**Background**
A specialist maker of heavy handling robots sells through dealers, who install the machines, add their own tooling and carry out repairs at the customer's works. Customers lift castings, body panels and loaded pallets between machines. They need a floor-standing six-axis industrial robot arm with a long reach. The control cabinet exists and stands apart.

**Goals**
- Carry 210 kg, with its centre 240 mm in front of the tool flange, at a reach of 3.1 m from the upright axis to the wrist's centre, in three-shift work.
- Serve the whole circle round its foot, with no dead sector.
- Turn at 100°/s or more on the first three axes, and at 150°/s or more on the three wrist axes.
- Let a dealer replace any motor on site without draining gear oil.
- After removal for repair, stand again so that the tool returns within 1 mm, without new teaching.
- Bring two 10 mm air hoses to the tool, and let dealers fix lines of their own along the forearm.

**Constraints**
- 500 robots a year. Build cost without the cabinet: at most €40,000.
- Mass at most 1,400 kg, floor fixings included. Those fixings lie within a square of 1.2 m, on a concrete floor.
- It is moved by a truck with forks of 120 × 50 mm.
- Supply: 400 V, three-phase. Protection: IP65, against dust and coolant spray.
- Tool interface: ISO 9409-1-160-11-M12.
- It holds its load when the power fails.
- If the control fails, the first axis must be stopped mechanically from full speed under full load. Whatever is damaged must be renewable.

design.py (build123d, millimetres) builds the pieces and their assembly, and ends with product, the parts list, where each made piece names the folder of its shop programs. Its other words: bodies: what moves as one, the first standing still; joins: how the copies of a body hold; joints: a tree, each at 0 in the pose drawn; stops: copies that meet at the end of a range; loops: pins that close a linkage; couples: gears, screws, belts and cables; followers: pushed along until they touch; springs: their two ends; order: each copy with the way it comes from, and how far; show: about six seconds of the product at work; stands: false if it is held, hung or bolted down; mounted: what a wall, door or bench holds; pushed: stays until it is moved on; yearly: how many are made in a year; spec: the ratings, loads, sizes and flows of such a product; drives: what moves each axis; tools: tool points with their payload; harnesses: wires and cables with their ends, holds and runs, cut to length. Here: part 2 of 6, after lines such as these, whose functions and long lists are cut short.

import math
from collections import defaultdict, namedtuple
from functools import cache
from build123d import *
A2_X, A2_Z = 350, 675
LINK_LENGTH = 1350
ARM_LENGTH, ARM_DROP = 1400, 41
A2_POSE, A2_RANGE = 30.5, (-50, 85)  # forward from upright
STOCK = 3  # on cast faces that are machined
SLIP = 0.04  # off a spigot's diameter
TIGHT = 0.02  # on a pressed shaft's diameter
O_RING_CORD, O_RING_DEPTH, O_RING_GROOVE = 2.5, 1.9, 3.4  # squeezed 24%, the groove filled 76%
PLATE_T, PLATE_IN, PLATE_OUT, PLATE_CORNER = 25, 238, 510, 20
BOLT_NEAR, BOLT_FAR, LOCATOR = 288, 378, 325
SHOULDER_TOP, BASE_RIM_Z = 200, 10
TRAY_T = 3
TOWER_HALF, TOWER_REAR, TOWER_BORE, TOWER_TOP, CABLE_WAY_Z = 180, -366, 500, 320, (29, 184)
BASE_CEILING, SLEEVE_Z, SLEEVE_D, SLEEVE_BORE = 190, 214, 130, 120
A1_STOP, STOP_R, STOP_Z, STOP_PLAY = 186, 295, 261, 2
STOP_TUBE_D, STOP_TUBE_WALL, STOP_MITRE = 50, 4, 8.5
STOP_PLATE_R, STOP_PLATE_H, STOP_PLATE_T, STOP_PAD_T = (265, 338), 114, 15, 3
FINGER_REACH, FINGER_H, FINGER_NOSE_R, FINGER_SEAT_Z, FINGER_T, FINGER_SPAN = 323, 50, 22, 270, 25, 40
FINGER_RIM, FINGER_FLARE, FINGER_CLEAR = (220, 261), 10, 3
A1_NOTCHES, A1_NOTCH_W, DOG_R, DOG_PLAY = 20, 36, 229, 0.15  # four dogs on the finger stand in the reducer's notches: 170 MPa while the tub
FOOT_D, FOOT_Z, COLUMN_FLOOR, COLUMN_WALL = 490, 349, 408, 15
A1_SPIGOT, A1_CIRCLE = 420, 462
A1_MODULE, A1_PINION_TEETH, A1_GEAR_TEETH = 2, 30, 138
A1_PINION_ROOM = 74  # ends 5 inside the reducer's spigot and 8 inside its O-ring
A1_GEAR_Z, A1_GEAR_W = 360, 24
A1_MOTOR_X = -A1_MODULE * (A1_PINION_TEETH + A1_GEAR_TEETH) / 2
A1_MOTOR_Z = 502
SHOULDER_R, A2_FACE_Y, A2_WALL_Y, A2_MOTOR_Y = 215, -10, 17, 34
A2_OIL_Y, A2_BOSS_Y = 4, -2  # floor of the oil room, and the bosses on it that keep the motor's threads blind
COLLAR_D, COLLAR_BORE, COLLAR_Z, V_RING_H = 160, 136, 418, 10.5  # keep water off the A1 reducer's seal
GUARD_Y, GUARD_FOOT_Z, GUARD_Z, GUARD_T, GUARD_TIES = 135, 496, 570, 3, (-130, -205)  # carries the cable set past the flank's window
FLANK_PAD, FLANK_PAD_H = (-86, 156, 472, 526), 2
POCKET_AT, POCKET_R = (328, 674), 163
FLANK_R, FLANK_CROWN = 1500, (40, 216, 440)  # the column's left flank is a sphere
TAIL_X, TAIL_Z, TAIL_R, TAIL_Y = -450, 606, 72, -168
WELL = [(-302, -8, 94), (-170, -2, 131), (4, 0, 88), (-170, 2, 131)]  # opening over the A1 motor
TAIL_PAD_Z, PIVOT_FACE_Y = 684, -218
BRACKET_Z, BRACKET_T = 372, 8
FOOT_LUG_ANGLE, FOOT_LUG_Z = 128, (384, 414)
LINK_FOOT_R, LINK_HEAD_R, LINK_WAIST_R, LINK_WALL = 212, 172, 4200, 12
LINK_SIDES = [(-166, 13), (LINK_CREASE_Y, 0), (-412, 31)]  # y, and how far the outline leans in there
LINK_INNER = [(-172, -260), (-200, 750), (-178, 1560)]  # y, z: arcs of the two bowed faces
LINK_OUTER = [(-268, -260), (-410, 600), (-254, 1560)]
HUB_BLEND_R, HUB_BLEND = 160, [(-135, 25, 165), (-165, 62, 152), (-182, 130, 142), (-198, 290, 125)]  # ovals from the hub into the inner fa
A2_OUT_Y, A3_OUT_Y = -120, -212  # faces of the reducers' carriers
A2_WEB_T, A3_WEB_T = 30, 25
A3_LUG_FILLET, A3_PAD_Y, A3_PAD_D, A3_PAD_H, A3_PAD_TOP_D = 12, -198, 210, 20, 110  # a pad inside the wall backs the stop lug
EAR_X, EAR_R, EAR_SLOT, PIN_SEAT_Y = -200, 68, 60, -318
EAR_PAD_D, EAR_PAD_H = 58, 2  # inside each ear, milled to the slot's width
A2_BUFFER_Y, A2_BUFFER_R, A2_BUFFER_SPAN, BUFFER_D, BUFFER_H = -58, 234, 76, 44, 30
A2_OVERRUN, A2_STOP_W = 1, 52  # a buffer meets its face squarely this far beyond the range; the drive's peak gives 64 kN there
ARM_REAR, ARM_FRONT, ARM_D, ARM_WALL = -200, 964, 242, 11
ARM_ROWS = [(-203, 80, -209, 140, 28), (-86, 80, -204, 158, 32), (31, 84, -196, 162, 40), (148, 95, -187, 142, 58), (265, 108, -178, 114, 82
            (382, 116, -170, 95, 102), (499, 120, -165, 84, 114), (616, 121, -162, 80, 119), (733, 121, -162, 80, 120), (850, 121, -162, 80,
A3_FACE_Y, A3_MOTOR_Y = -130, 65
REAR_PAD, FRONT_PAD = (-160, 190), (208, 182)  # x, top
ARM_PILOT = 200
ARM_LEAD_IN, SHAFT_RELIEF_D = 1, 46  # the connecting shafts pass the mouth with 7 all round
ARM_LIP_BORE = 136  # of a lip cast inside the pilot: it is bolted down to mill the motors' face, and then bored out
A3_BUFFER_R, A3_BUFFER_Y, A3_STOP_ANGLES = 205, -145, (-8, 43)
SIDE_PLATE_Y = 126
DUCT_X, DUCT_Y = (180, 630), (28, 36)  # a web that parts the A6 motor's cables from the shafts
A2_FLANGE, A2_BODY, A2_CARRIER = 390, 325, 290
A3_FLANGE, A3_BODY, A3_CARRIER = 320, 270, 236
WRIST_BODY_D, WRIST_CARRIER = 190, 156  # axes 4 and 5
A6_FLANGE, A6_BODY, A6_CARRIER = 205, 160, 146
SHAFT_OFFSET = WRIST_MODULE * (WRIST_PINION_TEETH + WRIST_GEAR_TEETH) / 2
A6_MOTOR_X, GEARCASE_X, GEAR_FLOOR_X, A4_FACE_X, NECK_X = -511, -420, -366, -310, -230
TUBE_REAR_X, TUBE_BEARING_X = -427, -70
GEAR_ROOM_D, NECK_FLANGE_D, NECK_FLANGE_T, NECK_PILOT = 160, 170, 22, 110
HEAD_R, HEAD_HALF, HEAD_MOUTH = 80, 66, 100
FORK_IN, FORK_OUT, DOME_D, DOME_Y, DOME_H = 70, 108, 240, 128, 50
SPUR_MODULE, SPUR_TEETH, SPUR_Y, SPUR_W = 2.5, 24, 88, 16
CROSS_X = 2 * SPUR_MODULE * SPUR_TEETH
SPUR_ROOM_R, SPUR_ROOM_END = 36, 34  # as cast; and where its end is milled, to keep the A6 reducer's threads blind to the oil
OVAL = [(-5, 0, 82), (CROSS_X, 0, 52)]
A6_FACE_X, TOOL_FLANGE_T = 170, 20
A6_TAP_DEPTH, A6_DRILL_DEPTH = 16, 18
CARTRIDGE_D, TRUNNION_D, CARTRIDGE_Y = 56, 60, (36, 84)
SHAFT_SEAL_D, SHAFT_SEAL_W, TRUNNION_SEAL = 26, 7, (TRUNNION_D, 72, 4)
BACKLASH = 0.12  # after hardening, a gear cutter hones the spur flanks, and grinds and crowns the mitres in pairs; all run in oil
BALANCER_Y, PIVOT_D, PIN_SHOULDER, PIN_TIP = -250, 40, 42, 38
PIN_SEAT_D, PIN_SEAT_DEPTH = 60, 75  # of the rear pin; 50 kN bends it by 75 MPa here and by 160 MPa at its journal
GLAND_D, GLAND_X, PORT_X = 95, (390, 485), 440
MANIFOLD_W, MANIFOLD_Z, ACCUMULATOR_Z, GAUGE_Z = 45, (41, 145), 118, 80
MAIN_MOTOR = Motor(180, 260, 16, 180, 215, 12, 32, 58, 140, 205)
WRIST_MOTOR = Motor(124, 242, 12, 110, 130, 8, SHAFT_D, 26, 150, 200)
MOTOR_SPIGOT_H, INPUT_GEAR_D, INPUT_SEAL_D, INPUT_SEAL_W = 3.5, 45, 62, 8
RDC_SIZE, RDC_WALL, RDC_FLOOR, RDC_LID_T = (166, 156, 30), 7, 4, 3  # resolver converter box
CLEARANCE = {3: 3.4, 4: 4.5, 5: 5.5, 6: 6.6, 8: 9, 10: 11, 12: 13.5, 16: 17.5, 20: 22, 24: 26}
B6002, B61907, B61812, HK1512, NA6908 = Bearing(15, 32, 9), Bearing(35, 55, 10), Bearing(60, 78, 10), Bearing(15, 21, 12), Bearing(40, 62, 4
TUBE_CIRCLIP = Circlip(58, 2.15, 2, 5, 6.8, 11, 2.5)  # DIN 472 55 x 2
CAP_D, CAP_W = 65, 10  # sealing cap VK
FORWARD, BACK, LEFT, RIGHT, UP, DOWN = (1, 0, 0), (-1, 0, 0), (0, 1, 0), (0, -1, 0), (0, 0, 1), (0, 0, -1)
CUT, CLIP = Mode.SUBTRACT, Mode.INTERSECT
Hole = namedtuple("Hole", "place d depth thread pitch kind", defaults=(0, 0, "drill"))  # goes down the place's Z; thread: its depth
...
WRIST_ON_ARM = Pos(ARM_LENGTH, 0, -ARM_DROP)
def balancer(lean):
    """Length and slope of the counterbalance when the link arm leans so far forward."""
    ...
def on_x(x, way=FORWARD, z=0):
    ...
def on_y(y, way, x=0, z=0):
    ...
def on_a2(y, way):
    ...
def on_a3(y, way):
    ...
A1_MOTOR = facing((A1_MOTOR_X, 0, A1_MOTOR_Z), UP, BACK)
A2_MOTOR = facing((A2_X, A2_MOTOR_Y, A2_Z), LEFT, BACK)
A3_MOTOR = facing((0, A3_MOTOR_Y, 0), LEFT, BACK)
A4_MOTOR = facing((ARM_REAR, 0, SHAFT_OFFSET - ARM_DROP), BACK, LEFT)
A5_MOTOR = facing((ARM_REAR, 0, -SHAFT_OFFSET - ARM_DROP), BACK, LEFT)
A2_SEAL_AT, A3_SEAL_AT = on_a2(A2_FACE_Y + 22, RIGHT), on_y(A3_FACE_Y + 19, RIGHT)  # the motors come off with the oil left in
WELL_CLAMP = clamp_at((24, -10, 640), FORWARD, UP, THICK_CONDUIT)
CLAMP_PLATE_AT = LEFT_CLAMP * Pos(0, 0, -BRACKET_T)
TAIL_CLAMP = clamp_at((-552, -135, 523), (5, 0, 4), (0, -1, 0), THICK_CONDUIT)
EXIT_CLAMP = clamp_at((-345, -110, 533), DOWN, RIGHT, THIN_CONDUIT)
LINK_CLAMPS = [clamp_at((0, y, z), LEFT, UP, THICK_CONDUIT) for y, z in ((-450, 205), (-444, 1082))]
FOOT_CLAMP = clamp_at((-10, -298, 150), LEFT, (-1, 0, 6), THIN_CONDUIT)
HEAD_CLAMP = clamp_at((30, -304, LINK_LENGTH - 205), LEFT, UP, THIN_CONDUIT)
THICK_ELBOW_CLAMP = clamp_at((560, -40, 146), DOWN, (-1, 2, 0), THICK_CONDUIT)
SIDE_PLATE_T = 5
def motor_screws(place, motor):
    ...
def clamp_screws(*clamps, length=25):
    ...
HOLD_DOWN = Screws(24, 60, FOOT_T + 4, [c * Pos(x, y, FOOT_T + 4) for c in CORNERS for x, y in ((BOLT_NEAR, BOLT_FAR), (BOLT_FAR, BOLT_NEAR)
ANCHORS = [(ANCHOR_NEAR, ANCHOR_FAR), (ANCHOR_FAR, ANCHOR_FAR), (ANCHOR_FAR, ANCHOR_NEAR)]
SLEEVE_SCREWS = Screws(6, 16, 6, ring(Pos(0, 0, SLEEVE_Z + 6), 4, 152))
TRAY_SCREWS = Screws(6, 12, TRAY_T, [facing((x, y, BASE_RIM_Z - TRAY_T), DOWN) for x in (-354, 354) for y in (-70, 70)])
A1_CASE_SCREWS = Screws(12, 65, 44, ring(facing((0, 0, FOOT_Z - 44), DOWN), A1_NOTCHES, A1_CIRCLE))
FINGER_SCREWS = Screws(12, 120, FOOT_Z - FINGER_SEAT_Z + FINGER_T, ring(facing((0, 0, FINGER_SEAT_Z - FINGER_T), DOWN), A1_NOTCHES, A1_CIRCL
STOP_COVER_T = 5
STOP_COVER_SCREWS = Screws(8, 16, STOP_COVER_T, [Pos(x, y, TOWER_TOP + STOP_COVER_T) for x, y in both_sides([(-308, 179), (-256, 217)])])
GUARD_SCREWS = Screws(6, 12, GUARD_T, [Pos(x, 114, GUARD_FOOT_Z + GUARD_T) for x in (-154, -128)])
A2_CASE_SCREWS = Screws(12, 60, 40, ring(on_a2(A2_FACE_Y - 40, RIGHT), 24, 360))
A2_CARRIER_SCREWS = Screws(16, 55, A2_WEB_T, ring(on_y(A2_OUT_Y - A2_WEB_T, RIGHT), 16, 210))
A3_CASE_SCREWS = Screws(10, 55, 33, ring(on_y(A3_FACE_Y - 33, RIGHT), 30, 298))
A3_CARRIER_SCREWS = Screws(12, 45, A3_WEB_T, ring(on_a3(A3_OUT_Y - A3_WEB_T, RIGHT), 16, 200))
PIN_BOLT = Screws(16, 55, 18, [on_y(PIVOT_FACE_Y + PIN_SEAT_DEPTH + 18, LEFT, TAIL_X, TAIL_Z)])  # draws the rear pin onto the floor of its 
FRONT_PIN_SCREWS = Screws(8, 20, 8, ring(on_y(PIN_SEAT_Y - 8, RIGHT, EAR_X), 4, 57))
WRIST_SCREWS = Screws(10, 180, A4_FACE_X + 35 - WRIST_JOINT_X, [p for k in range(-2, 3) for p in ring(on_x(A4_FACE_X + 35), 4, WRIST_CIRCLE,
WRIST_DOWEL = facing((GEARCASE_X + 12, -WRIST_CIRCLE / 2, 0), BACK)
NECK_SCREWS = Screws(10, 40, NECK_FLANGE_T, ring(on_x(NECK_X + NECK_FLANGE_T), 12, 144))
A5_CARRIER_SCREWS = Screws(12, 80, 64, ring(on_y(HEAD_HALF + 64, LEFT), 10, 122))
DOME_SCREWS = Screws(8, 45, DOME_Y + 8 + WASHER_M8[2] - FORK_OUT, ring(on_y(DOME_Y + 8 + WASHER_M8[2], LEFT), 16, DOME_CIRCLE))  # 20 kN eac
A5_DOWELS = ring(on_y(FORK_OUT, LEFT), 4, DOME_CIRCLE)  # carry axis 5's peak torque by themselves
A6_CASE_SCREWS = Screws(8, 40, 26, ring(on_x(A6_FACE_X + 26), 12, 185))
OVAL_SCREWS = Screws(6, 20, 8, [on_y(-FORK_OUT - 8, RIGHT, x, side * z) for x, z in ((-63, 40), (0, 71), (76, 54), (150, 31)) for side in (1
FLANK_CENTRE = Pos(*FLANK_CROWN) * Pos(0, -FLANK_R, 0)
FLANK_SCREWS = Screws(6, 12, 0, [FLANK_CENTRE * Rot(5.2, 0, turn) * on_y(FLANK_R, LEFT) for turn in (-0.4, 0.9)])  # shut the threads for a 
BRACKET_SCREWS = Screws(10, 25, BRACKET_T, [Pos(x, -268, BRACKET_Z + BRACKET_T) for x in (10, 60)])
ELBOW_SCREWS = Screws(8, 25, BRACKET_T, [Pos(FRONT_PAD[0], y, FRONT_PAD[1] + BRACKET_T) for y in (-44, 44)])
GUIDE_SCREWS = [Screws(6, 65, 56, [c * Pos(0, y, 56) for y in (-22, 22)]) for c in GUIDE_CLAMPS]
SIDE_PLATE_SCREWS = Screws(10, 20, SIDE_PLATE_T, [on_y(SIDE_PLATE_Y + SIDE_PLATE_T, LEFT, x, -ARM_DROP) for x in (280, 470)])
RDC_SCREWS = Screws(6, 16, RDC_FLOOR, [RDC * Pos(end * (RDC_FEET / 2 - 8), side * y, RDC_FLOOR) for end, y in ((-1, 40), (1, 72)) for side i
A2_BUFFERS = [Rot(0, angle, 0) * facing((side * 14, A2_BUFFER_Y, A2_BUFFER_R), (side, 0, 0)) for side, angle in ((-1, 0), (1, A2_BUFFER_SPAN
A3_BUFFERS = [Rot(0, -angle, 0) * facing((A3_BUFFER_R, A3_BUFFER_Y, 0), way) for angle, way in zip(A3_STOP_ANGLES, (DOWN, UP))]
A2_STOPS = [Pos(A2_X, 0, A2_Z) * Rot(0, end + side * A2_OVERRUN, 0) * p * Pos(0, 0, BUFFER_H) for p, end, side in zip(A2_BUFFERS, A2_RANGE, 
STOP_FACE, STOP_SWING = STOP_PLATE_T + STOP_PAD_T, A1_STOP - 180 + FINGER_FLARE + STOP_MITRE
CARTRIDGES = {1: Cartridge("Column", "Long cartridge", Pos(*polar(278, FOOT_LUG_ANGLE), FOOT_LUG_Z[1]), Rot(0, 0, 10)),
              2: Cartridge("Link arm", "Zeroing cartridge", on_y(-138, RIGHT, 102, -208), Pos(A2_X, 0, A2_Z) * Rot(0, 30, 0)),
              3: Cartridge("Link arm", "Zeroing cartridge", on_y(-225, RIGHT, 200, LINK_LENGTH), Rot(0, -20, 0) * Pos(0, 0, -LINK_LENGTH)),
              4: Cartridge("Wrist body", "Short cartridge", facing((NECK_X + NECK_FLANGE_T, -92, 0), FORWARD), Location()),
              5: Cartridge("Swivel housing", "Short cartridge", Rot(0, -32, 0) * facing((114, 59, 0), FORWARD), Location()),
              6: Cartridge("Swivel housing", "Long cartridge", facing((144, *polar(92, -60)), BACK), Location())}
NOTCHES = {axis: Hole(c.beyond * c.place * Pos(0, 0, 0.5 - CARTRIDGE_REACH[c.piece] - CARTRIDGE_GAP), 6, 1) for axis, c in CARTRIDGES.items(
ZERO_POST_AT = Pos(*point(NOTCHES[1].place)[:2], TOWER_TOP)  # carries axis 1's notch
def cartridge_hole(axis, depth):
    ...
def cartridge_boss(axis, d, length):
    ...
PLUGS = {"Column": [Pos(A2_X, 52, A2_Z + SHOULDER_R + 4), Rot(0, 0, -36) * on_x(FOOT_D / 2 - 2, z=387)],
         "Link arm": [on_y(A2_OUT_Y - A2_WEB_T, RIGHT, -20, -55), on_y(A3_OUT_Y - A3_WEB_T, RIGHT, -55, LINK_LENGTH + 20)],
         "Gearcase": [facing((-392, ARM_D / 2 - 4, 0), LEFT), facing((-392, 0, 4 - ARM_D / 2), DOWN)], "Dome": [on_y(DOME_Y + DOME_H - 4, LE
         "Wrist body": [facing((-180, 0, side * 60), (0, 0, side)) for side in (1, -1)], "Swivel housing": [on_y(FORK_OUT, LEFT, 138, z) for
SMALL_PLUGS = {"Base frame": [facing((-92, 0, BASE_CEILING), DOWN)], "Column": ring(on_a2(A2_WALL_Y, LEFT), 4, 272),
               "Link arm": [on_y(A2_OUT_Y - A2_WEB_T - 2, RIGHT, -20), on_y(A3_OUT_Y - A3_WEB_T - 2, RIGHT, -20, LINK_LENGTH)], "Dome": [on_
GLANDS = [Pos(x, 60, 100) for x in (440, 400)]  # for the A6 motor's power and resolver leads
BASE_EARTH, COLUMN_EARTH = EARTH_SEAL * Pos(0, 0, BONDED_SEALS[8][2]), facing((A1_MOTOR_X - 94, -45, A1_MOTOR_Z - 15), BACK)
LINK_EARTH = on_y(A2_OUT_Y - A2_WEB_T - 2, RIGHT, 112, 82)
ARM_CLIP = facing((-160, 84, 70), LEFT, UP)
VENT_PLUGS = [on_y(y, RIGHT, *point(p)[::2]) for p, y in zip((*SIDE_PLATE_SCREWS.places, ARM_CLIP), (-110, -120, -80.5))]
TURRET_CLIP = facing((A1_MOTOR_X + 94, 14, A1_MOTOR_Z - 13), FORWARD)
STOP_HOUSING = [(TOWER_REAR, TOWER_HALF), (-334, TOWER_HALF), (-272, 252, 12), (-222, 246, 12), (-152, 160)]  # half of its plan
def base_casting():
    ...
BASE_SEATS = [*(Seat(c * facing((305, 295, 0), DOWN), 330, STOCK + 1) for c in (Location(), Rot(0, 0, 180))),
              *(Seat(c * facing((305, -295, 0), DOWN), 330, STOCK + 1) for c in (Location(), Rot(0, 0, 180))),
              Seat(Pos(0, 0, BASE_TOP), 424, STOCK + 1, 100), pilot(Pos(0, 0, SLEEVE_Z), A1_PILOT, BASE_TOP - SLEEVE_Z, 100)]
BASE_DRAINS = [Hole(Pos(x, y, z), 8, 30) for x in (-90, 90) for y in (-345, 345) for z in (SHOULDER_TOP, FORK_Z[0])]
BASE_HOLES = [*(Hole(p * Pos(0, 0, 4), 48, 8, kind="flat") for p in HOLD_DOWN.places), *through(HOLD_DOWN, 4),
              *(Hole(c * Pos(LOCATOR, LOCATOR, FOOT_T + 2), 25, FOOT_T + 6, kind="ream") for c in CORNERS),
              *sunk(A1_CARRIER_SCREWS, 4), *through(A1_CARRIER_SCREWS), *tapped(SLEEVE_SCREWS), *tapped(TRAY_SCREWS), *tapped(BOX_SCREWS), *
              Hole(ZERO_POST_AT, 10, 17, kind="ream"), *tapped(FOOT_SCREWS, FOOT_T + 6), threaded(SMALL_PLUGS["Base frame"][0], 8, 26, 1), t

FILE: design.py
def make_base_frame():
    with BuildPart() as base:
        add(base_casting())
        add(milled(BASE_SEATS), mode=CUT)
        add(drilled(BASE_HOLES + BASE_DRAINS), mode=CUT)
    return base.part


def column_shoulder(inset=0):
    """The shoulder rises out of the foot to the ring round axis 2."""
    sides = [(Plane.XZ.offset(-y) * lobed([(A2_X, A2_Z, r), (-112, 505, 62), (-105, 425, 62), (front, 425, 62)], inset)).outer_wire()
             for y, r, front in ((A2_WALL_Y if inset else A2_FACE_Y - STOCK, SHOULDER_R, 205 - 1.5 * inset), (230, SHOULDER_R - 6, 50))]
    flank = FLANK_CENTRE * Solid.make_sphere(FLANK_R - inset, angle1=-40, angle2=40, angle3=180)
    with BuildPart() as shoulder:
        add(Solid.make_loft(sides))
        add(flank, mode=CLIP)
        fillet(shoulder.faces().filter_by(GeomType.SPHERE).edges(), 24 - inset)
    return shoulder.part


def column_tail(inset=0):
    side = lobed([(TAIL_X, TAIL_Z, TAIL_R), (-235, 440, 60), (250, 440, 60), (250, 755, 60, 1150)], inset)
    plan = outline([(-560, TAIL_Y), (-20, TAIL_Y, 300), (150, -76, 100), (330, -76), (330, 100), (100, 150, 400), (-215, 160, 500), (-560, 30)], inset)
    with BuildPart() as tail:
        add(across(side, -200, 200))
        add(upright(plan, 300, 900), mode=CLIP)
        fillet([e for e in creases(tail.part) if abs((e @ 0.5).Y) > 30], 22 - inset)
    return tail.part


def column_ledge(inset=0):
    side = outline([(-130, 392, 200), (-20, 392, 20), (-20, 500, 20), (-190, 500, 60), (-440, 578, 25), (-456, 528, 25), (-300, 440, 300)], inset)
    plan = outline([(0, -20), (0, 206), (-290, 188, 300), (-500, 22), (-500, -20)], inset)
    with BuildPart() as ledge:
        add(across(side, 0, 260))
        add(upright(plan, 300, 700), mode=CLIP)
        if not inset:
            fillet([e for e in creases(ledge.part) if (e @ 0.5).Y > 20], 9)
    return ledge.part


@cache
def column_casting():
    with BuildPart() as room:
        add(column_tail(COLUMN_WALL) & upright(outline(oblong(-392, 250, -200, 200)), 300, 900))
        add(peg(on_a2(130, RIGHT), 2 * SHOULDER_R + 16, 300), mode=CUT)
        add(column_shoulder(COLUMN_WALL))
        add(column_ledge(COLUMN_WALL))
        add(spun([(0, 380), (212, 380), (212, 416), (150, 452), (0, 452)]))
        add(peg(Pos(0, 0, 300), 1200, COLUMN_FLOOR - 300), mode=CUT)
        add(peg(Pos(A1_MOTOR_X, 0, 400), 146, 85, 160), mode=CUT)  # stand of the A1 motor
        add(upright(outline(oblong(A1_MOTOR_X - 94, A1_MOTOR_X + 94, -94, 94, 16)), A1_MOTOR_Z - 26, A1_MOTOR_Z + STOCK), mode=CUT)
    tail = column_tail()
    foot = Rot(0, 0, 180) * spun([(0, FOOT_Z - STOCK), (FOOT_D / 2, FOOT_Z - STOCK), (FOOT_D / 2, 412, 40), (160, 468, 60), (0, 468)])
    pocket, well = peg(on_y(60, LEFT, *POCKET_AT), 2 * POCKET_R, 200), upright(lobed(WELL), 630, 900)
    with BuildPart() as column:
        add([tail, foot])
        fillet(rims(column.part, tail, foot), 20)
        add([column_shoulder(), column_ledge()])
        add([well, pocket], mode=CUT)
        fillet([e for e in rims(column.part, well) if (e @ 0.5).Z > 640], 7)
        fillet([e for e in rims(column.part, pocket) if (e @ 0.5).Y > 70], 7)
        add(on_y(TAIL_Y + 22, RIGHT, TAIL_X, TAIL_Z) * spun([(0, 0), (69, 0), (69, 16, 10), (56, 36, 20), (56, TAIL_Y + 22 - PIVOT_FACE_Y + STOCK), (0, TAIL_Y + 22 - PIVOT_FACE_Y + STOCK)]))
        add(upright(outline(oblong(TAIL_X - 25, TAIL_X + 27, -176, 26, 18)), 640, TAIL_PAD_Z))  # lifting pad
        add(peg(Pos(A2_X, 52, A2_Z + SHOULDER_R - 10), 56, 14, 46))
        (rear_in, rear_out), (front_in, front_out) = (sorted((point(p, x, 0, 0)[::2] for x in (-29, 29)), key=lambda c: math.dist(c, (A2_X, A2_Z))) for p in A2_STOPS)
        for block in ([(76, 735), (130, 752), rear_in, rear_out], [(270, 400), front_out, front_in, (270, front_in[1])]):  # meet the A2 buffers
            add(softened(across(outline(block), A2_BUFFER_Y - A2_STOP_W / 2, 10), 5))
        skin = FLANK_CENTRE * Solid.make_sphere(FLANK_R + FLANK_PAD_H, angle1=-40, angle2=40, angle3=180)
        add(skin & across(outline(oblong(*FLANK_PAD, 4)), 196, 230))  # raised panel on the flank
        lug = Rot(0, 0, FOOT_LUG_ANGLE) * softened(upright(outline([(200, -75), (302, -22, 18), (302, 22, 18), (200, 75)]), *FOOT_LUG_Z), 5, Axis.Z, -1)
        add(lug - peg(on_y(FOOT_D / 2, LEFT), 1200, 50))  # the column lies on this flat to be milled
        add(cartridge_boss(1, 24, 58))
        add(upright(outline([(-40, -220), (-12, -288, 14), (82, -288, 14), (110, -200)]), FOOT_Z + 3, BRACKET_Z))
        add(peg(CLAMP_PLATE_AT * Rot(180, 0, 0), 33, 54, 40))
        add(room.part, mode=CUT)
        add(peg(WELL_CLAMP * Rot(180, 0, 0), 36, 54, 44))
        add(peg(EXIT_CLAMP * Rot(180, 0, 0), 36, 22, 40))
        add(peg(Pos(0, 0, COLUMN_FLOOR - 1), COLLAR_D + 12, COLLAR_Z + STOCK - COLUMN_FLOOR + 1, COLLAR_D))
        add(upright(outline(oblong(-168, -114, 80, 128, 8)), A1_MOTOR_Z - 26, GUARD_FOOT_Z))  # carries the cable guard
        add([peg(p * Pos(0, 0, -RDC_FLOOR - 15), 24, 15, 20) for p in RDC_SCREWS.places])
        add(across(outline([(-80, 612, 8), (-76, 572, 8), (-160, 506, 14), (-296, 548, 14), (-296, 596, 14)]), 100, 168), mode=CUT)  # window in the left flank
        add([peg(TAIL_CLAMP, 60, 8), peg(PLUGS["Column"][1], 26, 6)], mode=CUT)
        lowest = Pos(TAIL_X, BALANCER_Y, TAIL_Z) * Rot(0, -balancer(A2_RANGE[0])[1], 0)
        add(lowest * on_x(0, z=-ACCUMULATOR_Z) * spun([(0, 200), (67, 200), (67, 398, 50), (0, 398)]), mode=CUT)  # room for the lower accumulator
        add(lowest * lengthwise(outline(oblong(-40, 25, -148, -60, 3)), PORT_X - 30, PORT_X + 30), mode=CUT)
        add(peg(on_y(-135, RIGHT, -345, 528), 92, 60), mode=CUT)  # the harness leaves here
        add(PIN_BOLT.places[0] * spun([(0, 0), (CAP_D / 2, 0, 10), (CAP_D / 2, 165), (54, 230), (0, 230)]), mode=CUT)
        add(peg(on_y(PIVOT_FACE_Y + PIN_SEAT_DEPTH - STOCK, RIGHT, TAIL_X, TAIL_Z), PIN_SEAT_D - 4 * STOCK, 100, PIN_SEAT_D - 2 * STOCK), mode=CUT)
        add(spun([(0, 340), (198, 340), (196, 392, 6), (COLLAR_BORE / 2, 392), (COLLAR_BORE / 2, 430), (0, 430)]), mode=CUT)  # gear room
        add(Pos(A1_MOTOR_X, 0) * spun([(0, 340), (A1_PINION_ROOM / 2, 340), (A1_PINION_ROOM / 2, 396), (57, 416), (57, 540), (0, 540)]), mode=CUT)
        add(peg(on_a2(A2_FACE_Y - STOCK, RIGHT), 2 * SHOULDER_R - 14, 100), mode=CUT)
        add(across(outline(oblong(162, 220, 740, 800)), A2_FACE_Y - STOCK - 100, A2_FACE_Y - STOCK), mode=CUT)
        blend = spun([(SHOULDER_R - 30, 1), (SHOULDER_R - 1, -0.5, 14), (SHOULDER_R + 1, -30), (SHOULDER_R + 9, -30), (SHOULDER_R + 9, 1)])  # the shoulder's edge toward the reducer
        add(on_a2(A2_FACE_Y - STOCK, RIGHT) * blend & across(outline([(A2_X, A2_Z), (170, 955), (700, 955), (700, 300)]), -60, 60), mode=CUT)
        add(peg(on_a2(A2_OIL_Y, RIGHT), A2_BODY - 20, 20), mode=CUT)
        add(on_a2(0, LEFT) * spun([(80, A2_WALL_Y - 3), (123, A2_WALL_Y - 3), (122, A2_MOTOR_Y + STOCK), (84, A2_MOTOR_Y + STOCK)]))
        add([peg(p, 26, A2_OIL_Y - A2_BOSS_Y + 1, 34) for p in ring(on_a2(A2_BOSS_Y, LEFT), 4, MAIN_MOTOR.circle)])
        add(across(outline(oblong(A2_X - 16, A2_X + 16, A2_Z + 135, A2_Z + SHOULDER_R - 6, 6)), A2_WALL_Y - 5, 68))  # round the way from the filler
        add(peg(on_a2(-20, LEFT), 52, 60), mode=CUT)
    return column.part


COLUMN_SEATS = [Seat(facing((0, 0, FOOT_Z), DOWN), FOOT_D + 8, STOCK + 1, 380), pilot(facing((0, 0, FOOT_Z + 8), DOWN), A1_SPIGOT, 8, 376),
                Seat(facing((0, 0, COLUMN_FLOOR - 4), DOWN), 160, 13, 120, True),
                Seat(A1_MOTOR, 262, STOCK + 1, 100), pilot(A1_MOTOR * Pos(0, 0, -MOTOR_SPIGOT_H - O_RING_DEPTH), MAIN_MOTOR.spigot, MOTOR_SPIGOT_H + O_RING_DEPTH, 100),
                Seat(on_a2(A2_FACE_Y, RIGHT), A2_FLANGE + 4, STOCK + 1, 296), pilot(on_a2(A2_FACE_Y + 9, RIGHT), A2_BODY, 9, 288), Seat(A2_SEAL_AT, INPUT_SEAL_D, 10, 0, True),
                Seat(A2_MOTOR, 254, STOCK + 1, 160), pilot(A2_MOTOR * Pos(0, 0, -5), MAIN_MOTOR.spigot, 5, 150),
                Seat(on_y(PIVOT_FACE_Y, RIGHT, TAIL_X, TAIL_Z), 120, STOCK + 1), Seat(on_y(PIVOT_FACE_Y + PIN_SEAT_DEPTH, RIGHT, TAIL_X, TAIL_Z), PIN_SEAT_D, PIN_SEAT_DEPTH, 0, True)]
COLLAR_FACE = Seat(Pos(0, 0, COLLAR_Z), COLLAR_D + 8, STOCK + 1)
FLOOR_DRAINS = [Hole(facing((-258, y, COLUMN_FLOOR - 28), DOWN), 12, 30) for y in (-110, 100)]
COLUMN_SIDE_HOLES = [threaded(p, 8, 16, 1) for p in SMALL_PLUGS["Column"]] + [Hole(on_y(150, LEFT, -345, 528), 6, 32)]  # also hold it to be milled
COLUMN_DRAINS = [cartridge_hole(1, 60), Hole(Pos(35, -274, BRACKET_Z), 8, 26), Hole(Pos(-330, 0, 500), 8, 70), Hole(Pos(A2_X, -60, 467), 8, 66)]
COLUMN_HOLES = [NOTCHES[2], *FLOOR_DRAINS, *tapped(GUARD_SCREWS), Hole(COLUMN_SEATS[-1].place, CLEARANCE[PIN_BOLT.size], PIN_BOLT.grip + 1), *tapped(FINGER_SCREWS, 19), *tapped(FLANK_SCREWS, 18),
                *tapped(A1_CASE_SCREWS), *tapped(A2_CASE_SCREWS), *tapped(motor_screws(A1_MOTOR, MAIN_MOTOR)), *tapped(motor_screws(A2_MOTOR, MAIN_MOTOR)),
                *tapped(BRACKET_SCREWS, 24), *tapped(RDC_SCREWS), *tapped(clamp_screws(WELL_CLAMP, CLAMP_PLATE_AT, EXIT_CLAMP, TURRET_CLIP)), threaded(TAIL_CLAMP * Pos(0, 0, 1), 10, 18),
                *(threaded(Pos(TAIL_X + 2, y, TAIL_PAD_Z), 16, 22) for y in (8, -157)), *(threaded(p, 16, 26, 1.5) for p in PLUGS["Column"]), Hole(PLUGS["Column"][1], 8, 52),
                Hole(PLUGS["Column"][0], 8, 75), Hole(on_y(A2_OIL_Y, RIGHT, A2_X, A2_Z + 148), 6, 48), threaded(COLUMN_EARTH, 8, 21)]


def make_column():
    with BuildPart() as column:
        add(column_casting())
        add(milled([*COLUMN_SEATS, COLLAR_FACE]), mode=CUT)
        add(drilled(COLUMN_HOLES + COLUMN_SIDE_HOLES + COLUMN_DRAINS), mode=CUT)
    return column.part


def link_outline(y, inset, ear):
    with BuildSketch(Plane.XZ.offset(-y)) as side:
        add(lobed([(0, 0, LINK_FOOT_R, LINK_WAIST_R), (0, LINK_LENGTH, LINK_HEAD_R, LINK_WAIST_R)], inset))
        if ear:
            with Locations((EAR_X, 0)):
                Circle(EAR_R - inset)
            fillet(side.vertices().sort_by_distance((EAR_X, EAR_R))[0], 240 + inset)
            fillet(side.vertices().sort_by_distance((EAR_X, -EAR_R))[0], 40 + inset)
    return side.sketch.face().outer_wire()


def link_body(inset=0, rounded=True):
    """The link arm's waisted outline, drafted both ways from its crease, between its two bowed faces."""
    with BuildSketch(Plane.YZ) as bow:
        with BuildLine():
            curve = Spline if inset else ThreePointArc
            inner = curve([(y - inset, z) for y, z in LINK_INNER])
            outer = curve([(y + inset, z) for y, z in LINK_OUTER])
            Line(inner @ 0, outer @ 0)
            Line(inner @ 1, outer @ 1)
        make_face()
    with BuildPart() as body:
        add(Solid.make_loft([link_outline(y, inset + lean, not inset) for y, lean in LINK_SIDES], ruled=True))
        extrude(bow.sketch, amount=300, both=True, mode=CLIP)
        if inset:
            split(bisect_by=Plane.XY.offset(LINK_LENGTH - 100), keep=Keep.BOTTOM)
        if rounded:
            fillet([e for e in creases(body.part, 40) if abs((e @ 0).Z - (e @ 0.5).Z) > 0.01], 7 if inset else 13)
    return body.part


@cache
def link_casting():
    web = A2_OUT_Y - A2_WEB_T - 2
    (x2, y2, z2), (x3, y3, z3) = point(CARTRIDGES[2].place), point(CARTRIDGES[3].place)
    with BuildPart() as room:
        add(link_body(LINK_WALL))
        add(peg(on_a3(A3_OUT_Y - A3_WEB_T - 6, LEFT), 2 * LINK_HEAD_R - 10, 100), mode=CUT)
        add(peg(on_y(A3_PAD_Y, RIGHT, 0, LINK_LENGTH - A3_BUFFER_R), A3_PAD_D, A3_PAD_H, A3_PAD_TOP_D), mode=CUT)
        add(Solid.make_loft([Plane.XZ.offset(-y) * Pos(0, z) * Wire.make_circle(r) for y, z, r in ((web, 10, 160), (web - 62, 40, 174))]))
        add(across(outline([(-128, -260), (260, -260), (260, LINK_LENGTH), (-260, LINK_LENGTH), (-260, 105), (-128, 70, 50)]), -450, -150), mode=CLIP)
    with BuildPart() as link:
        add(link_body())
        add(on_y(-68, RIGHT) * spun([(0, 0), (195, 0, 4), (197, 85, 60), (202, 128), (0, 128)]))  # hub over the A2 reducer
        add(Solid.make_loft([(Plane.XZ.offset(-y) * lobed([(0, 0, HUB_BLEND_R), (0, z, r)])).outer_wire() for y, z, r in HUB_BLEND]))
        ramp = across(outline([(-14, 150), (-14, 262, 8), (22, 262, 30), (118, 150)]), -200, -34) - across(outline(oblong(-30, 130, 140, 208)), -72, -30)  # carries an A2 buffer
        add([ramp, Rot(0, A2_BUFFER_SPAN, 0) * ramp.mirror(Plane.YZ)])
        add(softened(across(lobed([(-196, 182, 30), (-150, 110, 30), (-140, 200, 30)]), -232, -200), 7))  # lug for a range limiter
        add(softened(across(lobed([(x2, z2, 20), (80, -150, 45)]), y2, y2 + 32), 4))
        add(softened(across(lobed([(x3, z3, 16), (140, LINK_LENGTH, 36)]), y3, y3 + 24), 4))
        add(softened(across(lobed([(0, LINK_LENGTH + LINK_HEAD_R - 4, 16), (0, LINK_LENGTH + 140, 36)]), y3, y3 + 24), 4))  # lug on the crown
        lug = softened(across(outline(oblong(-20, 20, LINK_LENGTH - 238, LINK_LENGTH - 170, 14)), -200, -118), 8, Axis.Y, -1)  # meets the A3 buffers
        add(lug)
        fillet(rims(link.part, lug), A3_LUG_FILLET)
        add([peg(c * Rot(180, 0, 0), 44, 30, 60) for c in LINK_CLAMPS])
        add(room.part, mode=CUT)
        mouth = [[(-300, -300), (-300, -62), (-136, -62, 50), (-60, top - 20, 90), (115, top, 110), (front, tip, 60), (300, tip - 30), (300, -300)] for top, front, tip in ((70, 180, 0), (100, 190, 30))]
        add(Solid.make_loft([(Plane.XZ.offset(y) * outline(m)).outer_wire() for y, m in zip((206, 420), mouth)], ruled=True), mode=CUT)
        add(lengthwise(outline([(-270, 4), (-344, 12, 50), (-366, 90), (-400, 90), (-400, -20), (-270, -20)]), 140, 260), mode=CUT)  # rounds the mouth's front lip
        add(peg(on_y(-210, RIGHT), 244, 210), mode=CUT)  # the driver reaches the screws
        slot = outline([(-100, -130), (-100, 20, 30), (-195, 72, 60), (-320, 170), (-320, -130)])
        add(softened(across(slot, BALANCER_Y - EAR_SLOT / 2 - EAR_PAD_H, BALANCER_Y + EAR_SLOT / 2 + EAR_PAD_H), 12), mode=CUT)
        add([peg(on_y(BALANCER_Y + side * (EAR_SLOT / 2 - STOCK), (0, side, 0), EAR_X), EAR_PAD_D, STOCK + EAR_PAD_H + 1) for side in (1, -1)])
        add(peg(on_y(PIN_SEAT_Y - STOCK, RIGHT, EAR_X), 88, 70, 94), mode=CUT)
        add(on_y(-60, RIGHT) * spun([(0, 0), (170, 0), (168, 52), (138, 52), (138, 57), (80, 57), (76, 64), (0, 64)]), mode=CUT)
        add(on_a3(-170, RIGHT) * spun([(0, 0), (141, 0), (139, 34), (112, 34), (112, 39), (78, 39), (74, 45), (0, 45)]), mode=CUT)
        add(on_a3(A3_OUT_Y - A3_WEB_T - 2, RIGHT) * spun([(0, 0), (122, 0, 8), (128, 150), (0, 150)]), mode=CUT)
        add(peg(on_y(-290, RIGHT, 10, LINK_LENGTH - 70), 200, 90), mode=CUT)  # the harness leaves here
        add([peg(c * Pos(0, 0, 60), 22, 90) for c in (FOOT_CLAMP, HEAD_CLAMP)], mode=CUT)  # the key reaches the clamps' screws
        add(peg(on_y(-180, RIGHT, 14, 896), 52, 45), mode=CUT)  # core hole
        add([peg(FOOT_CLAMP * Rot(180, 0, 0), 30, 100, 36), peg(HEAD_CLAMP * Rot(180, 0, 0), 30, 52, 34)])
    return link.part


LINK_SEATS = [pilot(on_y(A2_OUT_Y, LEFT), A2_CARRIER, 9, 150), pilot(on_a3(A3_OUT_Y, LEFT), A3_CARRIER, 9, 146),
              Seat(on_y(PIN_SEAT_Y, RIGHT, EAR_X), 76, STOCK + 1)]
LINK_WEB_FACES = [Seat(on_y(A2_OUT_Y - A2_WEB_T, RIGHT), 238, STOCK, 70), Seat(on_a3(A3_OUT_Y - A3_WEB_T, RIGHT), 222, STOCK, 70)]
CLEVIS = Seat(on_y(BALANCER_Y + EAR_SLOT / 2, RIGHT, EAR_X), EAR_PAD_D + 2, EAR_SLOT)
LINK_PIN_BORES = [Seat(on_y(PIN_SEAT_Y + depth, RIGHT, EAR_X), d, depth, 0, True) for d, depth in ((PIN_SHOULDER, 50), (PIN_TIP, 129))]  # H7, bored in line
LINK_PIN_DRILLS = [Hole(on_y(PIN_SEAT_Y - STOCK, RIGHT, EAR_X), bore.d - 0.5, bore.high + STOCK + 1) for bore in LINK_PIN_BORES]
LINK_GAUGE_HOLES, LIMITER_HOLE = [cartridge_hole(2, 34), cartridge_hole(3, 26)], Hole(on_y(-232, RIGHT, -198, 184), 17.5, 34)
LINK_VENTS = [Hole(on_y(y, LEFT, -20, z), 6, 45) for y, z in ((A2_OUT_Y, 0), (A3_OUT_Y, LINK_LENGTH))]  # plugged; they show the oil's level
LINK_HOLES = [*through(A2_CARRIER_SCREWS), *through(A3_CARRIER_SCREWS), *tapped(FRONT_PIN_SCREWS),
              *tapped(clamp_screws(*LINK_CLAMPS, FOOT_CLAMP, HEAD_CLAMP)), *(threaded(p, 10, 16) for p in A2_BUFFERS), LIMITER_HOLE,
              *LINK_GAUGE_HOLES, *(threaded(p, 16, 36, 1.5) for p in PLUGS["Link arm"]),
              *(threaded(p, 8, 12, 1) for p in SMALL_PLUGS["Link arm"]), threaded(LINK_EARTH, 8, 21)]


def make_link_arm():
    with BuildPart() as link:
        add(link_casting())
        add(milled([*LINK_SEATS, *LINK_WEB_FACES, CLEVIS]), mode=CUT)
        add(milled(LINK_PIN_BORES) + drilled(LINK_PIN_DRILLS + LINK_HOLES + LINK_VENTS), mode=CUT)
    return link.part

def forearm_body(inset=0):
    return Solid.make_loft([(Plane.YZ.offset(x) * outline(oblong(-half, half, low, high, radius), inset)).outer_wire() for x, half, low, high, radius in ARM_ROWS])


@cache
def forearm_casting():
    with BuildPart() as room:
        add(forearm_body(ARM_WALL))
        add(lengthwise(outline(oblong(-200, 200, -300, 300)), ARM_REAR + 20, ARM_FRONT - 30), mode=CLIP)
        add(peg(on_y(-30, RIGHT), 250, 76, 240))
        add(upright(outline(oblong(FRONT_PAD[0] - 15, FRONT_PAD[0] + 15, -31, 31, 10)), 90, FRONT_PAD[1] - 16))
        add(peg(on_y(A3_MOTOR_Y - 24, LEFT), 262, 80, 290), mode=CUT)
        add([peg(p * Pos(0, 0, -36), 30, 30) for p in SIDE_PLATE_SCREWS.places], mode=CUT)
        add(across(outline(oblong(*DUCT_X, -300, 300)), *DUCT_Y), mode=CUT)
    with BuildPart() as arm:
        add(forearm_body())
        add(on_y(-20, RIGHT) * spun([(0, 0), (140, 0), (A3_FLANGE / 2 + 1, 35, 30), (A3_FLANGE / 2, -20 - A3_FACE_Y + STOCK), (0, -20 - A3_FACE_Y + STOCK)]))
        for (x, top), half in ((REAR_PAD, 42), (FRONT_PAD, 58)):
            add(upright(outline(oblong(x - 26, x + 26, -half, half, 14)), 95, top + STOCK))
        low, high = A3_STOP_ANGLES
        stop = outline([polar(170, low), (*polar(232, low), 5), (*polar(222, (low + high) / 2), 150), (*polar(232, high), 5), polar(170, high), (*polar(188, (low + high) / 2), 160)])
        add(softened(across(stop, A3_BUFFER_Y - 26, -40), 4, Axis.Y, 0))  # carries the A3 buffers
        add(softened(across(outline([(10, -180), (22, -262, 22), (62, -250, 22), (170, -170)]), -16, 16), 5))  # lifting lug
        add([peg(p * Pos(0, 0, -SIDE_PLATE_T - 26), 44, 26, 32) for p in SIDE_PLATE_SCREWS.places])
        add(peg(ARM_CLIP * Rot(180, 0, 0), 30, 9))
        add([peg(p * Rot(180, 0, 0), 32, 46, 36) for p in GLANDS])
        add(room.part, mode=CUT)
        add(peg(THICK_ELBOW_CLAMP * Rot(180, 0, 0), 28, 24, 30))
        add([peg(on_x(ARM_FRONT - 40, z=-ARM_DROP), d, length) for d, length in ((ARM_PILOT - 2 * STOCK, 28), (ARM_LIP_BORE, 50))], mode=CUT)
        add(peg(on_y(A3_MOTOR_Y + STOCK, LEFT), 256, 40, 276), mode=CUT)
        add(peg(on_y(0, LEFT), 136, 80), mode=CUT)
        add(peg(on_y(A3_FACE_Y + 9, RIGHT), A3_BODY - 20, 20), mode=CUT)
        add(peg(on_y(-100, RIGHT), 52, 40), mode=CUT)
        add([peg(m * Pos(0, 0, -30), 70, 40) for m in (A4_MOTOR, A5_MOTOR)], mode=CUT)
    return arm.part


FOREARM_SEATS = [Seat(on_y(A3_FACE_Y, RIGHT), A3_FLANGE + 6, STOCK + 1, 240), pilot(on_y(A3_FACE_Y + 7, RIGHT), A3_BODY, 7, 232),
                 Seat(A3_SEAL_AT, INPUT_SEAL_D, 11, 0, True),
                 Seat(A3_MOTOR, 252, STOCK + 1, 120), pilot(A3_MOTOR * Pos(0, 0, -5), MAIN_MOTOR.spigot, 5, 120),
                 *(Seat(Pos(x, 0, top), 132, STOCK + 1) for x, top in (REAR_PAD, FRONT_PAD)),
                 Seat(on_x(ARM_FRONT, z=-ARM_DROP), ARM_D + 8, STOCK + 1, ARM_LIP_BORE - 6), pilot(on_x(ARM_FRONT - 32, z=-ARM_DROP), ARM_PILOT, 32, ARM_LIP_BORE - 6),
                 *(Seat(on_x(ARM_FRONT - 32, z=z - ARM_DROP), SHAFT_RELIEF_D, 32) for z in (-SHAFT_OFFSET, SHAFT_OFFSET)),
                 Seat(on_x(ARM_REAR, BACK, -35), 384, STOCK + 1), *(pilot(m * Pos(0, 0, -5), WRIST_MOTOR.spigot, 5, 60) for m in (A4_MOTOR, A5_MOTOR))]
FOREARM_HOLES = [*tapped(A3_CASE_SCREWS), *tapped(motor_screws(A3_MOTOR, MAIN_MOTOR)), *tapped(motor_screws(A4_MOTOR, WRIST_MOTOR)), *tapped(motor_screws(A5_MOTOR, WRIST_MOTOR)),
                 *seen_from(WRIST_ON_ARM.inverse(), tapped(WRIST_SCREWS)), *tapped(ELBOW_SCREWS), *tapped(GUIDE_SCREWS[0]), *through(GUIDE_SCREWS[1], 64, 5),
                 *(h._replace(depth=SIDE_PLATE_Y - DUCT_Y[0] + 1) for h in tapped(SIDE_PLATE_SCREWS, 36)), *(threaded(p, 10, 16) for p in A3_BUFFERS), Hole(on_y(16, LEFT, 48, -228), 22, 34),
                 threaded(ARM_CLIP, 10, 20), threaded(THICK_ELBOW_CLAMP, 10, 32), *(threaded(p, 20, 10, 1.5)._replace(depth=54) for p in GLANDS), NOTCHES[3],
                 *dowel_holes([WRIST_ON_ARM * WRIST_DOWEL * Pos(0, 0, 28)], 15, True)]
ARM_MOUTH = on_x(ARM_FRONT, z=-ARM_DROP)
ARM_LIP_HOLES = [Hole(facing((ARM_FRONT + STOCK, y, z - ARM_DROP), FORWARD), 7, 22) for y in (-18, 0, 18) for z in (-SHAFT_OFFSET, SHAFT_OFFSET)]
FOREARM_VENTS = [threaded(p, 10, 18, 1) for p in VENT_PLUGS]  # hold it to be milled, and are plugged


def make_forearm():
    with BuildPart() as arm:
        add(forearm_casting())
        add(milled(FOREARM_SEATS), mode=CUT)
        add(ARM_MOUTH * spun([(0, 0), (ARM_PILOT / 2 + ARM_LEAD_IN, 0), (ARM_PILOT / 2 - 1, -ARM_LEAD_IN - 1), (0, -ARM_LEAD_IN - 1)]), mode=CUT)
        add(drilled(FOREARM_HOLES + FOREARM_VENTS), mode=CUT)
    return arm.part


HEAD_CAP = on_x(72)  # shuts the bore through which ram and pliers reach the bevel gears


@cache
def wrist_body_casting():
    rim = NECK_X + NECK_FLANGE_T + 1
    with BuildPart() as body:
        add(on_x(0) * spun([(0, NECK_X - STOCK), (NECK_FLANGE_D / 2, NECK_X - STOCK), (NECK_FLANGE_D / 2, rim, 3), (60, rim, 4), (53, -95, 200), (54, -40), (0, -40)]))
        add(softened(peg(on_y(-HEAD_HALF + 1, LEFT), 2 * HEAD_R, 2 * HEAD_HALF - 1 + STOCK), 12, Axis.Y, 0))
        add(peg(on_y(-HEAD_HALF - STOCK, LEFT), 76, 6, 84))
        add(lengthwise(lobed([(*point(CARTRIDGES[4].place)[1:], 11), (-62, 0, 22)]), NECK_X + 2, rim))
        add([peg(p * Rot(180, 0, 0), 26, 6, 30) for p in PLUGS["Wrist body"]])
        add(softened(peg(on_y(-50, LEFT), 2 * HEAD_R - 24, 100), 4) & lengthwise(outline(oblong(-80, 80, -80, 80)), TUBE_BEARING_X + 13, 80), mode=CUT)
        add(on_x(0) * spun([(0, NECK_X - 10), (49, NECK_X - 10), (47, NECK_X + 70, 100), (39, TUBE_BEARING_X - 8, 5), (21, TUBE_BEARING_X - 8), (21, -40), (0, -40)]), mode=CUT)
        add(peg(HEAD_CAP * Rot(180, 0, 0), CAP_D + 13, CAP_W + 3))
        add([peg(on_y(0, LEFT), HEAD_MOUTH - 2 * STOCK, 80), peg(on_y(0, RIGHT), CARTRIDGE_D - 2 * STOCK, 80), peg(on_x(0), CAP_D - 2 * STOCK, 90)], mode=CUT)
    return body.part


WRIST_BODY_SEATS = [Seat(on_y(HEAD_HALF, LEFT), 2 * HEAD_R + 6, STOCK + 1, 84), Seat(on_y(49, LEFT), HEAD_MOUTH, HEAD_HALF - 49, 62, True),
                    Seat(on_y(-HEAD_HALF, RIGHT), 90, STOCK + 1, 40), Seat(on_y(-49, RIGHT), CARTRIDGE_D, HEAD_HALF - 49, 18, True),
                    Seat(on_x(NECK_X, BACK), NECK_FLANGE_D + 6, STOCK + 1, 80), pilot(on_x(NECK_X + 5, BACK), NECK_PILOT, 5, 72),
                    Seat(HEAD_CAP * Pos(0, 0, -CAP_W), CAP_D, 19, 24, True), Seat(on_x(TUBE_BEARING_X + B61907.width, BACK), B61907.outside, 19, 16, True), Seat(on_x(TUBE_BEARING_X + 14, BACK), 50, 4, 10)]
TUBE_GROOVE = Seat(on_x(TUBE_BEARING_X, BACK), TUBE_CIRCLIP.groove, TUBE_CIRCLIP.slot)  # the A5 tube is located here, beside its mitre gear; its rear bearing floats
NECK_BACK_FACE = Seat(on_x(NECK_X + NECK_FLANGE_T), NECK_FLANGE_D + 40, 8, 125)
WRIST_BODY_HOLES = [*through(NECK_SCREWS), *tapped(A5_CARRIER_SCREWS, 23), cartridge_hole(4, 22), NOTCHES[5], *(threaded(p, 16, 16, 1.5) for p in PLUGS["Wrist body"])]


def make_wrist_body():
    with BuildPart() as body:
        add(wrist_body_casting())
        add(milled([*WRIST_BODY_SEATS, NECK_BACK_FACE, TUBE_GROOVE]), mode=CUT)
        add(drilled(WRIST_BODY_HOLES), mode=CUT)
    return body.part


@cache
def swivel_casting():
    front = A6_FACE_X + STOCK
    with BuildPart() as swivel:
        add(across(lobed([(0, 0, DOME_D / 2), (front - 17, -48, 12), (front - 17, 48, 12)]), FORK_IN, FORK_OUT + STOCK))
        add(softened(across(lobed(OVAL), -FORK_OUT - STOCK, -FORK_IN), 6, Axis.Y, -1))
        add(on_x(0) * spun([(0, CROSS_X), (62, CROSS_X), (A6_FLANGE / 2, 151, 6), (A6_FLANGE / 2, front), (0, front)]))
        add(across(outline([(84, -17, 10), (CROSS_X, -64, 20), (160, -56), (160, 56), (CROSS_X, 64, 20), (84, 17, 10)]), -FORK_IN - 10, FORK_IN + 10))
        add([CARTRIDGES[5].place * upright(lobed([(0, 0, 9), (0, -16, 12)]), -26, 0), cartridge_boss(6, 20, 12)])
        add(peg(CARTRIDGES[6].place, 21, 20), mode=CUT)
        add(softened(peg(on_y(-CARTRIDGE_Y[0], LEFT, CROSS_X), 62, 96), 6), mode=CUT)
        add(across(outline(oblong(CROSS_X - 7, CROSS_X + 7, -36, 36, 4)), -SPUR_Y - 2, -20), mode=CUT)  # oil passes the sleeve both sides, from the bevel gears to the spur gears
        add([peg(on_x(CROSS_X + 8), 66, 60), peg(on_x(A6_FACE_X - 14), A6_BODY - 14, 30)], mode=CUT)
        add(peg(on_y(FORK_IN - 1, LEFT), WRIST_BODY_D - 2 * STOCK, 60), mode=CUT)
        add(across(lobed([(0, 0, 60), (CROSS_X + SPUR_ROOM_END - STOCK - SPUR_ROOM_R, 0, SPUR_ROOM_R)]), -120, -SPUR_Y + 2), mode=CUT)
        add([peg(on_y(-60, RIGHT), TRUNNION_SEAL[1] - 2 * STOCK, 40), peg(on_y(-20, RIGHT, CROSS_X), CARTRIDGE_D - 2 * STOCK, 80)], mode=CUT)
    return swivel.part


SWIVEL_SEATS = [Seat(on_y(FORK_OUT, LEFT, 30), 312, STOCK + 1, 110), pilot(on_y(FORK_IN - 1, LEFT), WRIST_BODY_D, FORK_OUT - FORK_IN + 1, 152),
                Seat(on_x(A6_FACE_X), A6_FLANGE + 24, STOCK + 1, 136), pilot(on_x(A6_FACE_X - 13), A6_BODY, 13, 122),
                Seat(on_y(-FORK_OUT, RIGHT, 42), 268, STOCK + 1), Seat(on_y(B61812.width - CARTRIDGE_Y[1], RIGHT), B61812.outside, 13, 40, True),
                Seat(on_y(1 - FORK_IN, RIGHT), TRUNNION_SEAL[1], TRUNNION_SEAL[2] + 1, 34, True), Seat(on_y(-SPUR_Y + 2, RIGHT, CROSS_X), 2 * SPUR_ROOM_END, FORK_OUT - SPUR_Y + 2, 30),
                Seat(on_y(-HEAD_HALF, RIGHT, CROSS_X), TRUNNION_D + 1, 21, 22), Seat(on_y(-CARTRIDGE_Y[0] + 3, RIGHT, CROSS_X), CARTRIDGE_D, 33, 18, True)]
IDLER_PIN = on_y(-SPUR_Y + 3, RIGHT, CROSS_X / 2)
A6_CASE_TAPS = [h._replace(depth=A6_DRILL_DEPTH) for h in tapped(A6_CASE_SCREWS, A6_TAP_DEPTH)]
SWIVEL_HOLES = [*tapped(DOME_SCREWS), *A6_CASE_TAPS, *tapped(OVAL_SCREWS), Hole(IDLER_PIN * Pos(0, 0, 2), 22, 2, kind="flat"), Hole(IDLER_PIN, 12, 18, kind="ream"),
                *dowel_holes(A5_DOWELS, 15), cartridge_hole(5, 28), cartridge_hole(6, 28), *(h for p in PLUGS["Swivel housing"] for h in (threaded(p, 16, 14, 1.5), Hole(p, 10, 92)))]
SWIVEL_THROUGH = [Hole(p * Pos(0, 0, STOCK - DOME_SCREWS.grip), 6.8, 44) for p in DOME_SCREWS.places[4:12]]


def make_swivel_housing():
    with BuildPart() as swivel:
        add(swivel_casting())
        add(milled(SWIVEL_SEATS), mode=CUT)
        add(drilled(SWIVEL_THROUGH), mode=CUT)
        add(drilled(SWIVEL_HOLES), mode=CUT)
    return swivel.part


# ================================================================ base and column: plates, pins, gears, boxes
PLATE_MID = (PLATE_IN + PLATE_OUT) / 2
PLATE_AT = Pos(PLATE_MID, PLATE_MID, -PLATE_T)
PLATE_HOLES = seen_from(PLATE_AT, [*(threaded(p * Pos(0, 0, -HOLD_DOWN.grip), 24, PLATE_T + 6) for p in HOLD_DOWN.places[:2]), Hole(Pos(LOCATOR, LOCATOR), 20, PLATE_T + 4, kind="ream"),
                                   *(Hole(Pos(x, y), CLEARANCE[20], PLATE_T + 1) for x, y in ANCHORS)])


def cut_blank(corners, holes=(), windows=()):
    """What the laser cuts: an outline with round holes and windows."""
    with BuildSketch() as blank:
        add(outline(corners))
        for hole in holes:
            with Locations(point(hole.place)[:2]):
                Circle(hole.d / 2, mode=CUT)
        for window in windows:
            add(outline(window), mode=CUT)
    return blank.sketch.face()


def plate(blank, thickness, holes=()):
    with BuildPart() as piece:
        extrude(blank, amount=thickness, dir=UP)
        if holes:
            add(drilled(holes), mode=CUT)
    return piece.part


def centred(size, radius=0, at=(0, 0)):
    return oblong(at[0] - size[0] / 2, at[0] + size[0] / 2, at[1] - size[1] / 2, at[1] + size[1] / 2, radius)


def floor_plate_blank():
    half = (PLATE_OUT - PLATE_IN) / 2
    return cut_blank([(-half, -half, 2), (half, -half, 2), (half, half - PLATE_CORNER, 2), (half - PLATE_CORNER, half, 2), (-half, half, 2)])


def make_floor_plate():
    return plate(floor_plate_blank(), PLATE_T, PLATE_HOLES)


TRAY_AT = Pos(0, 0, BASE_RIM_Z - TRAY_T)


def cable_tray_blank():
    """Keeps the slack of the A1 cables off the floor."""
    half = [(368, -100, 10), (368, 100, 10), (184, 272, 10), (184, 388, 10), (-184, 388, 10), (-184, 272, 10)]
    return cut_blank(half + [(-x, -y, r) for x, y, r in half], through(TRAY_SCREWS))


def make_cable_tray():
    return plate(cable_tray_blank(), TRAY_T)


LOCATING_PIN = Round(stepped(-22, (20 + 2 * TIGHT, 0), (25 - SLIP, 26), edge=1))


def make_locating_pin():
    return turned(LOCATING_PIN)


SWORD, SWORD_FOOT = [(10, 0), (0, 16), (-10, 0), (0, -16)], -1  # relieved toward the round pin, so it only sets the direction


def make_sword_pin():
    with BuildPart() as pin:
        add(turned(LOCATING_PIN))
        with BuildSketch(Plane.XY.offset(SWORD_FOOT)):
            Circle(20)
            add(outline(SWORD), mode=CUT)
        extrude(amount=LOCATING_PIN.outside[-1][1] - SWORD_FOOT, mode=CUT)
    return pin.part


ZERO_POST = Round(stepped(-14, (10 + 2 * TIGHT, 0), (16, point(NOTCHES[1].place, 0, 0, -0.5)[2] - TOWER_TOP)))
ZERO_NOTCH = seen_from(ZERO_POST_AT, [NOTCHES[1]])


def make_zero_post():
    return holed(ZERO_POST, ZERO_NOTCH)


STOP_VENT = [Hole(facing((0, 0, -STOP_TUBE_D / 2), DOWN), 3, STOP_TUBE_WALL + 1)]


def make_stop_tube():
    with BuildPart() as piece:
        add(on_y(-STOP_R / 4, LEFT) * tube(STOP_TUBE_D, STOP_TUBE_D - 2 * STOP_TUBE_WALL, STOP_R / 2))
        add(Pos(-STOP_R, 0) * upright(wedge(STOP_MITRE, 0), -STOP_TUBE_D, STOP_TUBE_D), mode=CLIP)
        add(drilled(STOP_VENT), mode=CUT)
    return piece.part


def stop_plate_blank(inset=0):
    return outline(oblong(*(r - STOP_R for r in STOP_PLATE_R), -STOP_PLATE_H / 2, STOP_PLATE_H / 2, 6), inset)


def make_stop_plate():
    return plate(stop_plate_blank(), STOP_PLATE_T)


def stop_pad_blank():
    """Quiets the knock when the finger picks the stop up."""
    return stop_plate_blank(2)


def make_stop_pad():
    return plate(stop_pad_blank(), STOP_PAD_T)


def stop_cover_blank():
    with BuildSketch() as blank:
        add(outline(both_sides([*STOP_HOUSING[:3], (-255, 250, 6), (-194, 142)]), 2))
        Circle(TOWER_BORE / 2 + 2, mode=CUT)
        with Locations([point(p)[:2] for p in STOP_COVER_SCREWS.places]):
            Circle(CLEARANCE[STOP_COVER_SCREWS.size] / 2, mode=CUT)
    return blank.sketch.face()


def make_stop_cover():
    return plate(stop_cover_blank(), STOP_COVER_T)


FINGER_TOP, POCKET_CORNER = STOP_Z + FINGER_H / 2, 6.5
FINGER_HOLES = through(FINGER_SCREWS, depth=FINGER_T + STOCK + 1)


def finger_pockets(inset=0):
    """Between the dogs: each takes one land of the reducer's flange."""
    half, mouth, back = 180 / A1_NOTCHES, FINGER_RIM[0] - 10, FOOT_D / 2 + POCKET_CORNER + 0.5
    corners = both_sides([(*point(Rot(0, 0, half), u, DOG_PLAY - A1_NOTCH_W / 2, 0)[:2], POCKET_CORNER) for u in (mouth, back)])
    pocket = Face(outline(corners).outer_wire().offset_2d(-inset)) if inset else outline(corners)
    return [Rot(0, 0, 2 * half * k) * pocket for k in range(-2, 3)]


def stop_finger_casting():
    inner, outer = FINGER_RIM
    low, under = STOP_Z - FINGER_H / 2, FINGER_SEAT_Z - FINGER_T
    with BuildPart() as finger:
        add(Rot(0, 0, 180) * spun([(inner, under), (outer, under, 4), (outer, FINGER_TOP, 4), (DOG_R, FINGER_TOP), (DOG_R, FINGER_SEAT_Z - 2), (inner, FINGER_SEAT_Z - 2)]))
        add([peg(p * Rot(180, 0, 0), 21, FINGER_T + STOCK) for p in FINGER_SCREWS.places])
        add(upright(wedge(FINGER_SPAN, 0), low, FINGER_TOP), mode=CLIP)
        head = spun([(outer - 12, low, 4), (FINGER_REACH, low, FINGER_NOSE_R), (FINGER_REACH, FINGER_TOP, FINGER_NOSE_R), (outer - 12, FINGER_TOP)])
        add(Rot(0, 0, 180) * head & upright(wedge(FINGER_FLARE, -STOP_FACE), low, FINGER_TOP))
        first, *others, last = finger_pockets(STOCK)
        add([upright(p, FINGER_SEAT_Z + STOCK, FINGER_TOP) for p in (first + Rot(0, 0, -3) * first, *others, last + Rot(0, 0, 3) * last)], mode=CUT)
    return finger.part


def make_stop_finger():
    with BuildPart() as finger:
        add(stop_finger_casting())
        add([upright(p, FINGER_SEAT_Z, FINGER_TOP) for p in finger_pockets()], mode=CUT)
        add(drilled(FINGER_HOLES), mode=CUT)
    return finger.part


SLEEVE_LENGTH = COLLAR_Z + 13 - SLEEVE_Z
CABLE_SLEEVE = Round(stepped(0, (170, 6), (SLEEVE_D, SLEEVE_LENGTH), edge=1), bored(0, (SLEEVE_BORE, SLEEVE_LENGTH), edge=2))
SLEEVE_HOLES = seen_from(Pos(0, 0, SLEEVE_Z), through(SLEEVE_SCREWS))
SLEEVE_O_RING = (130, 0, -1)


def make_cable_sleeve():
    with BuildPart() as sleeve:
        add(turned(CABLE_SLEEVE))
        add(drilled(SLEEVE_HOLES) + milled([o_ring_groove(*SLEEVE_O_RING)]), mode=CUT)
    return sleeve.part


Teeth = namedtuple("Teeth", "module count z0 z1 play", defaults=(BACKLASH,))


def tip_d(teeth):
    return teeth.module * (teeth.count + 2)


def mesh_turn(turn, teeth, mate_teeth, toward):
    """How far a gear's mate is turned, which lies in the direction toward."""
    return toward + 180 + 180 / mate_teeth - (turn - toward) * teeth / mate_teeth


def gear(blank, teeth, *cuts):
    with BuildPart() as piece:
        add(turned(blank))
        add(toothed(*teeth), mode=CUT)
        if cuts:
            add(cuts, mode=CUT)
    return piece.part


CENTRE_TEETH = Teeth(A1_MODULE, A1_GEAR_TEETH, 0, A1_GEAR_W)
CENTRE_PILOT = 148
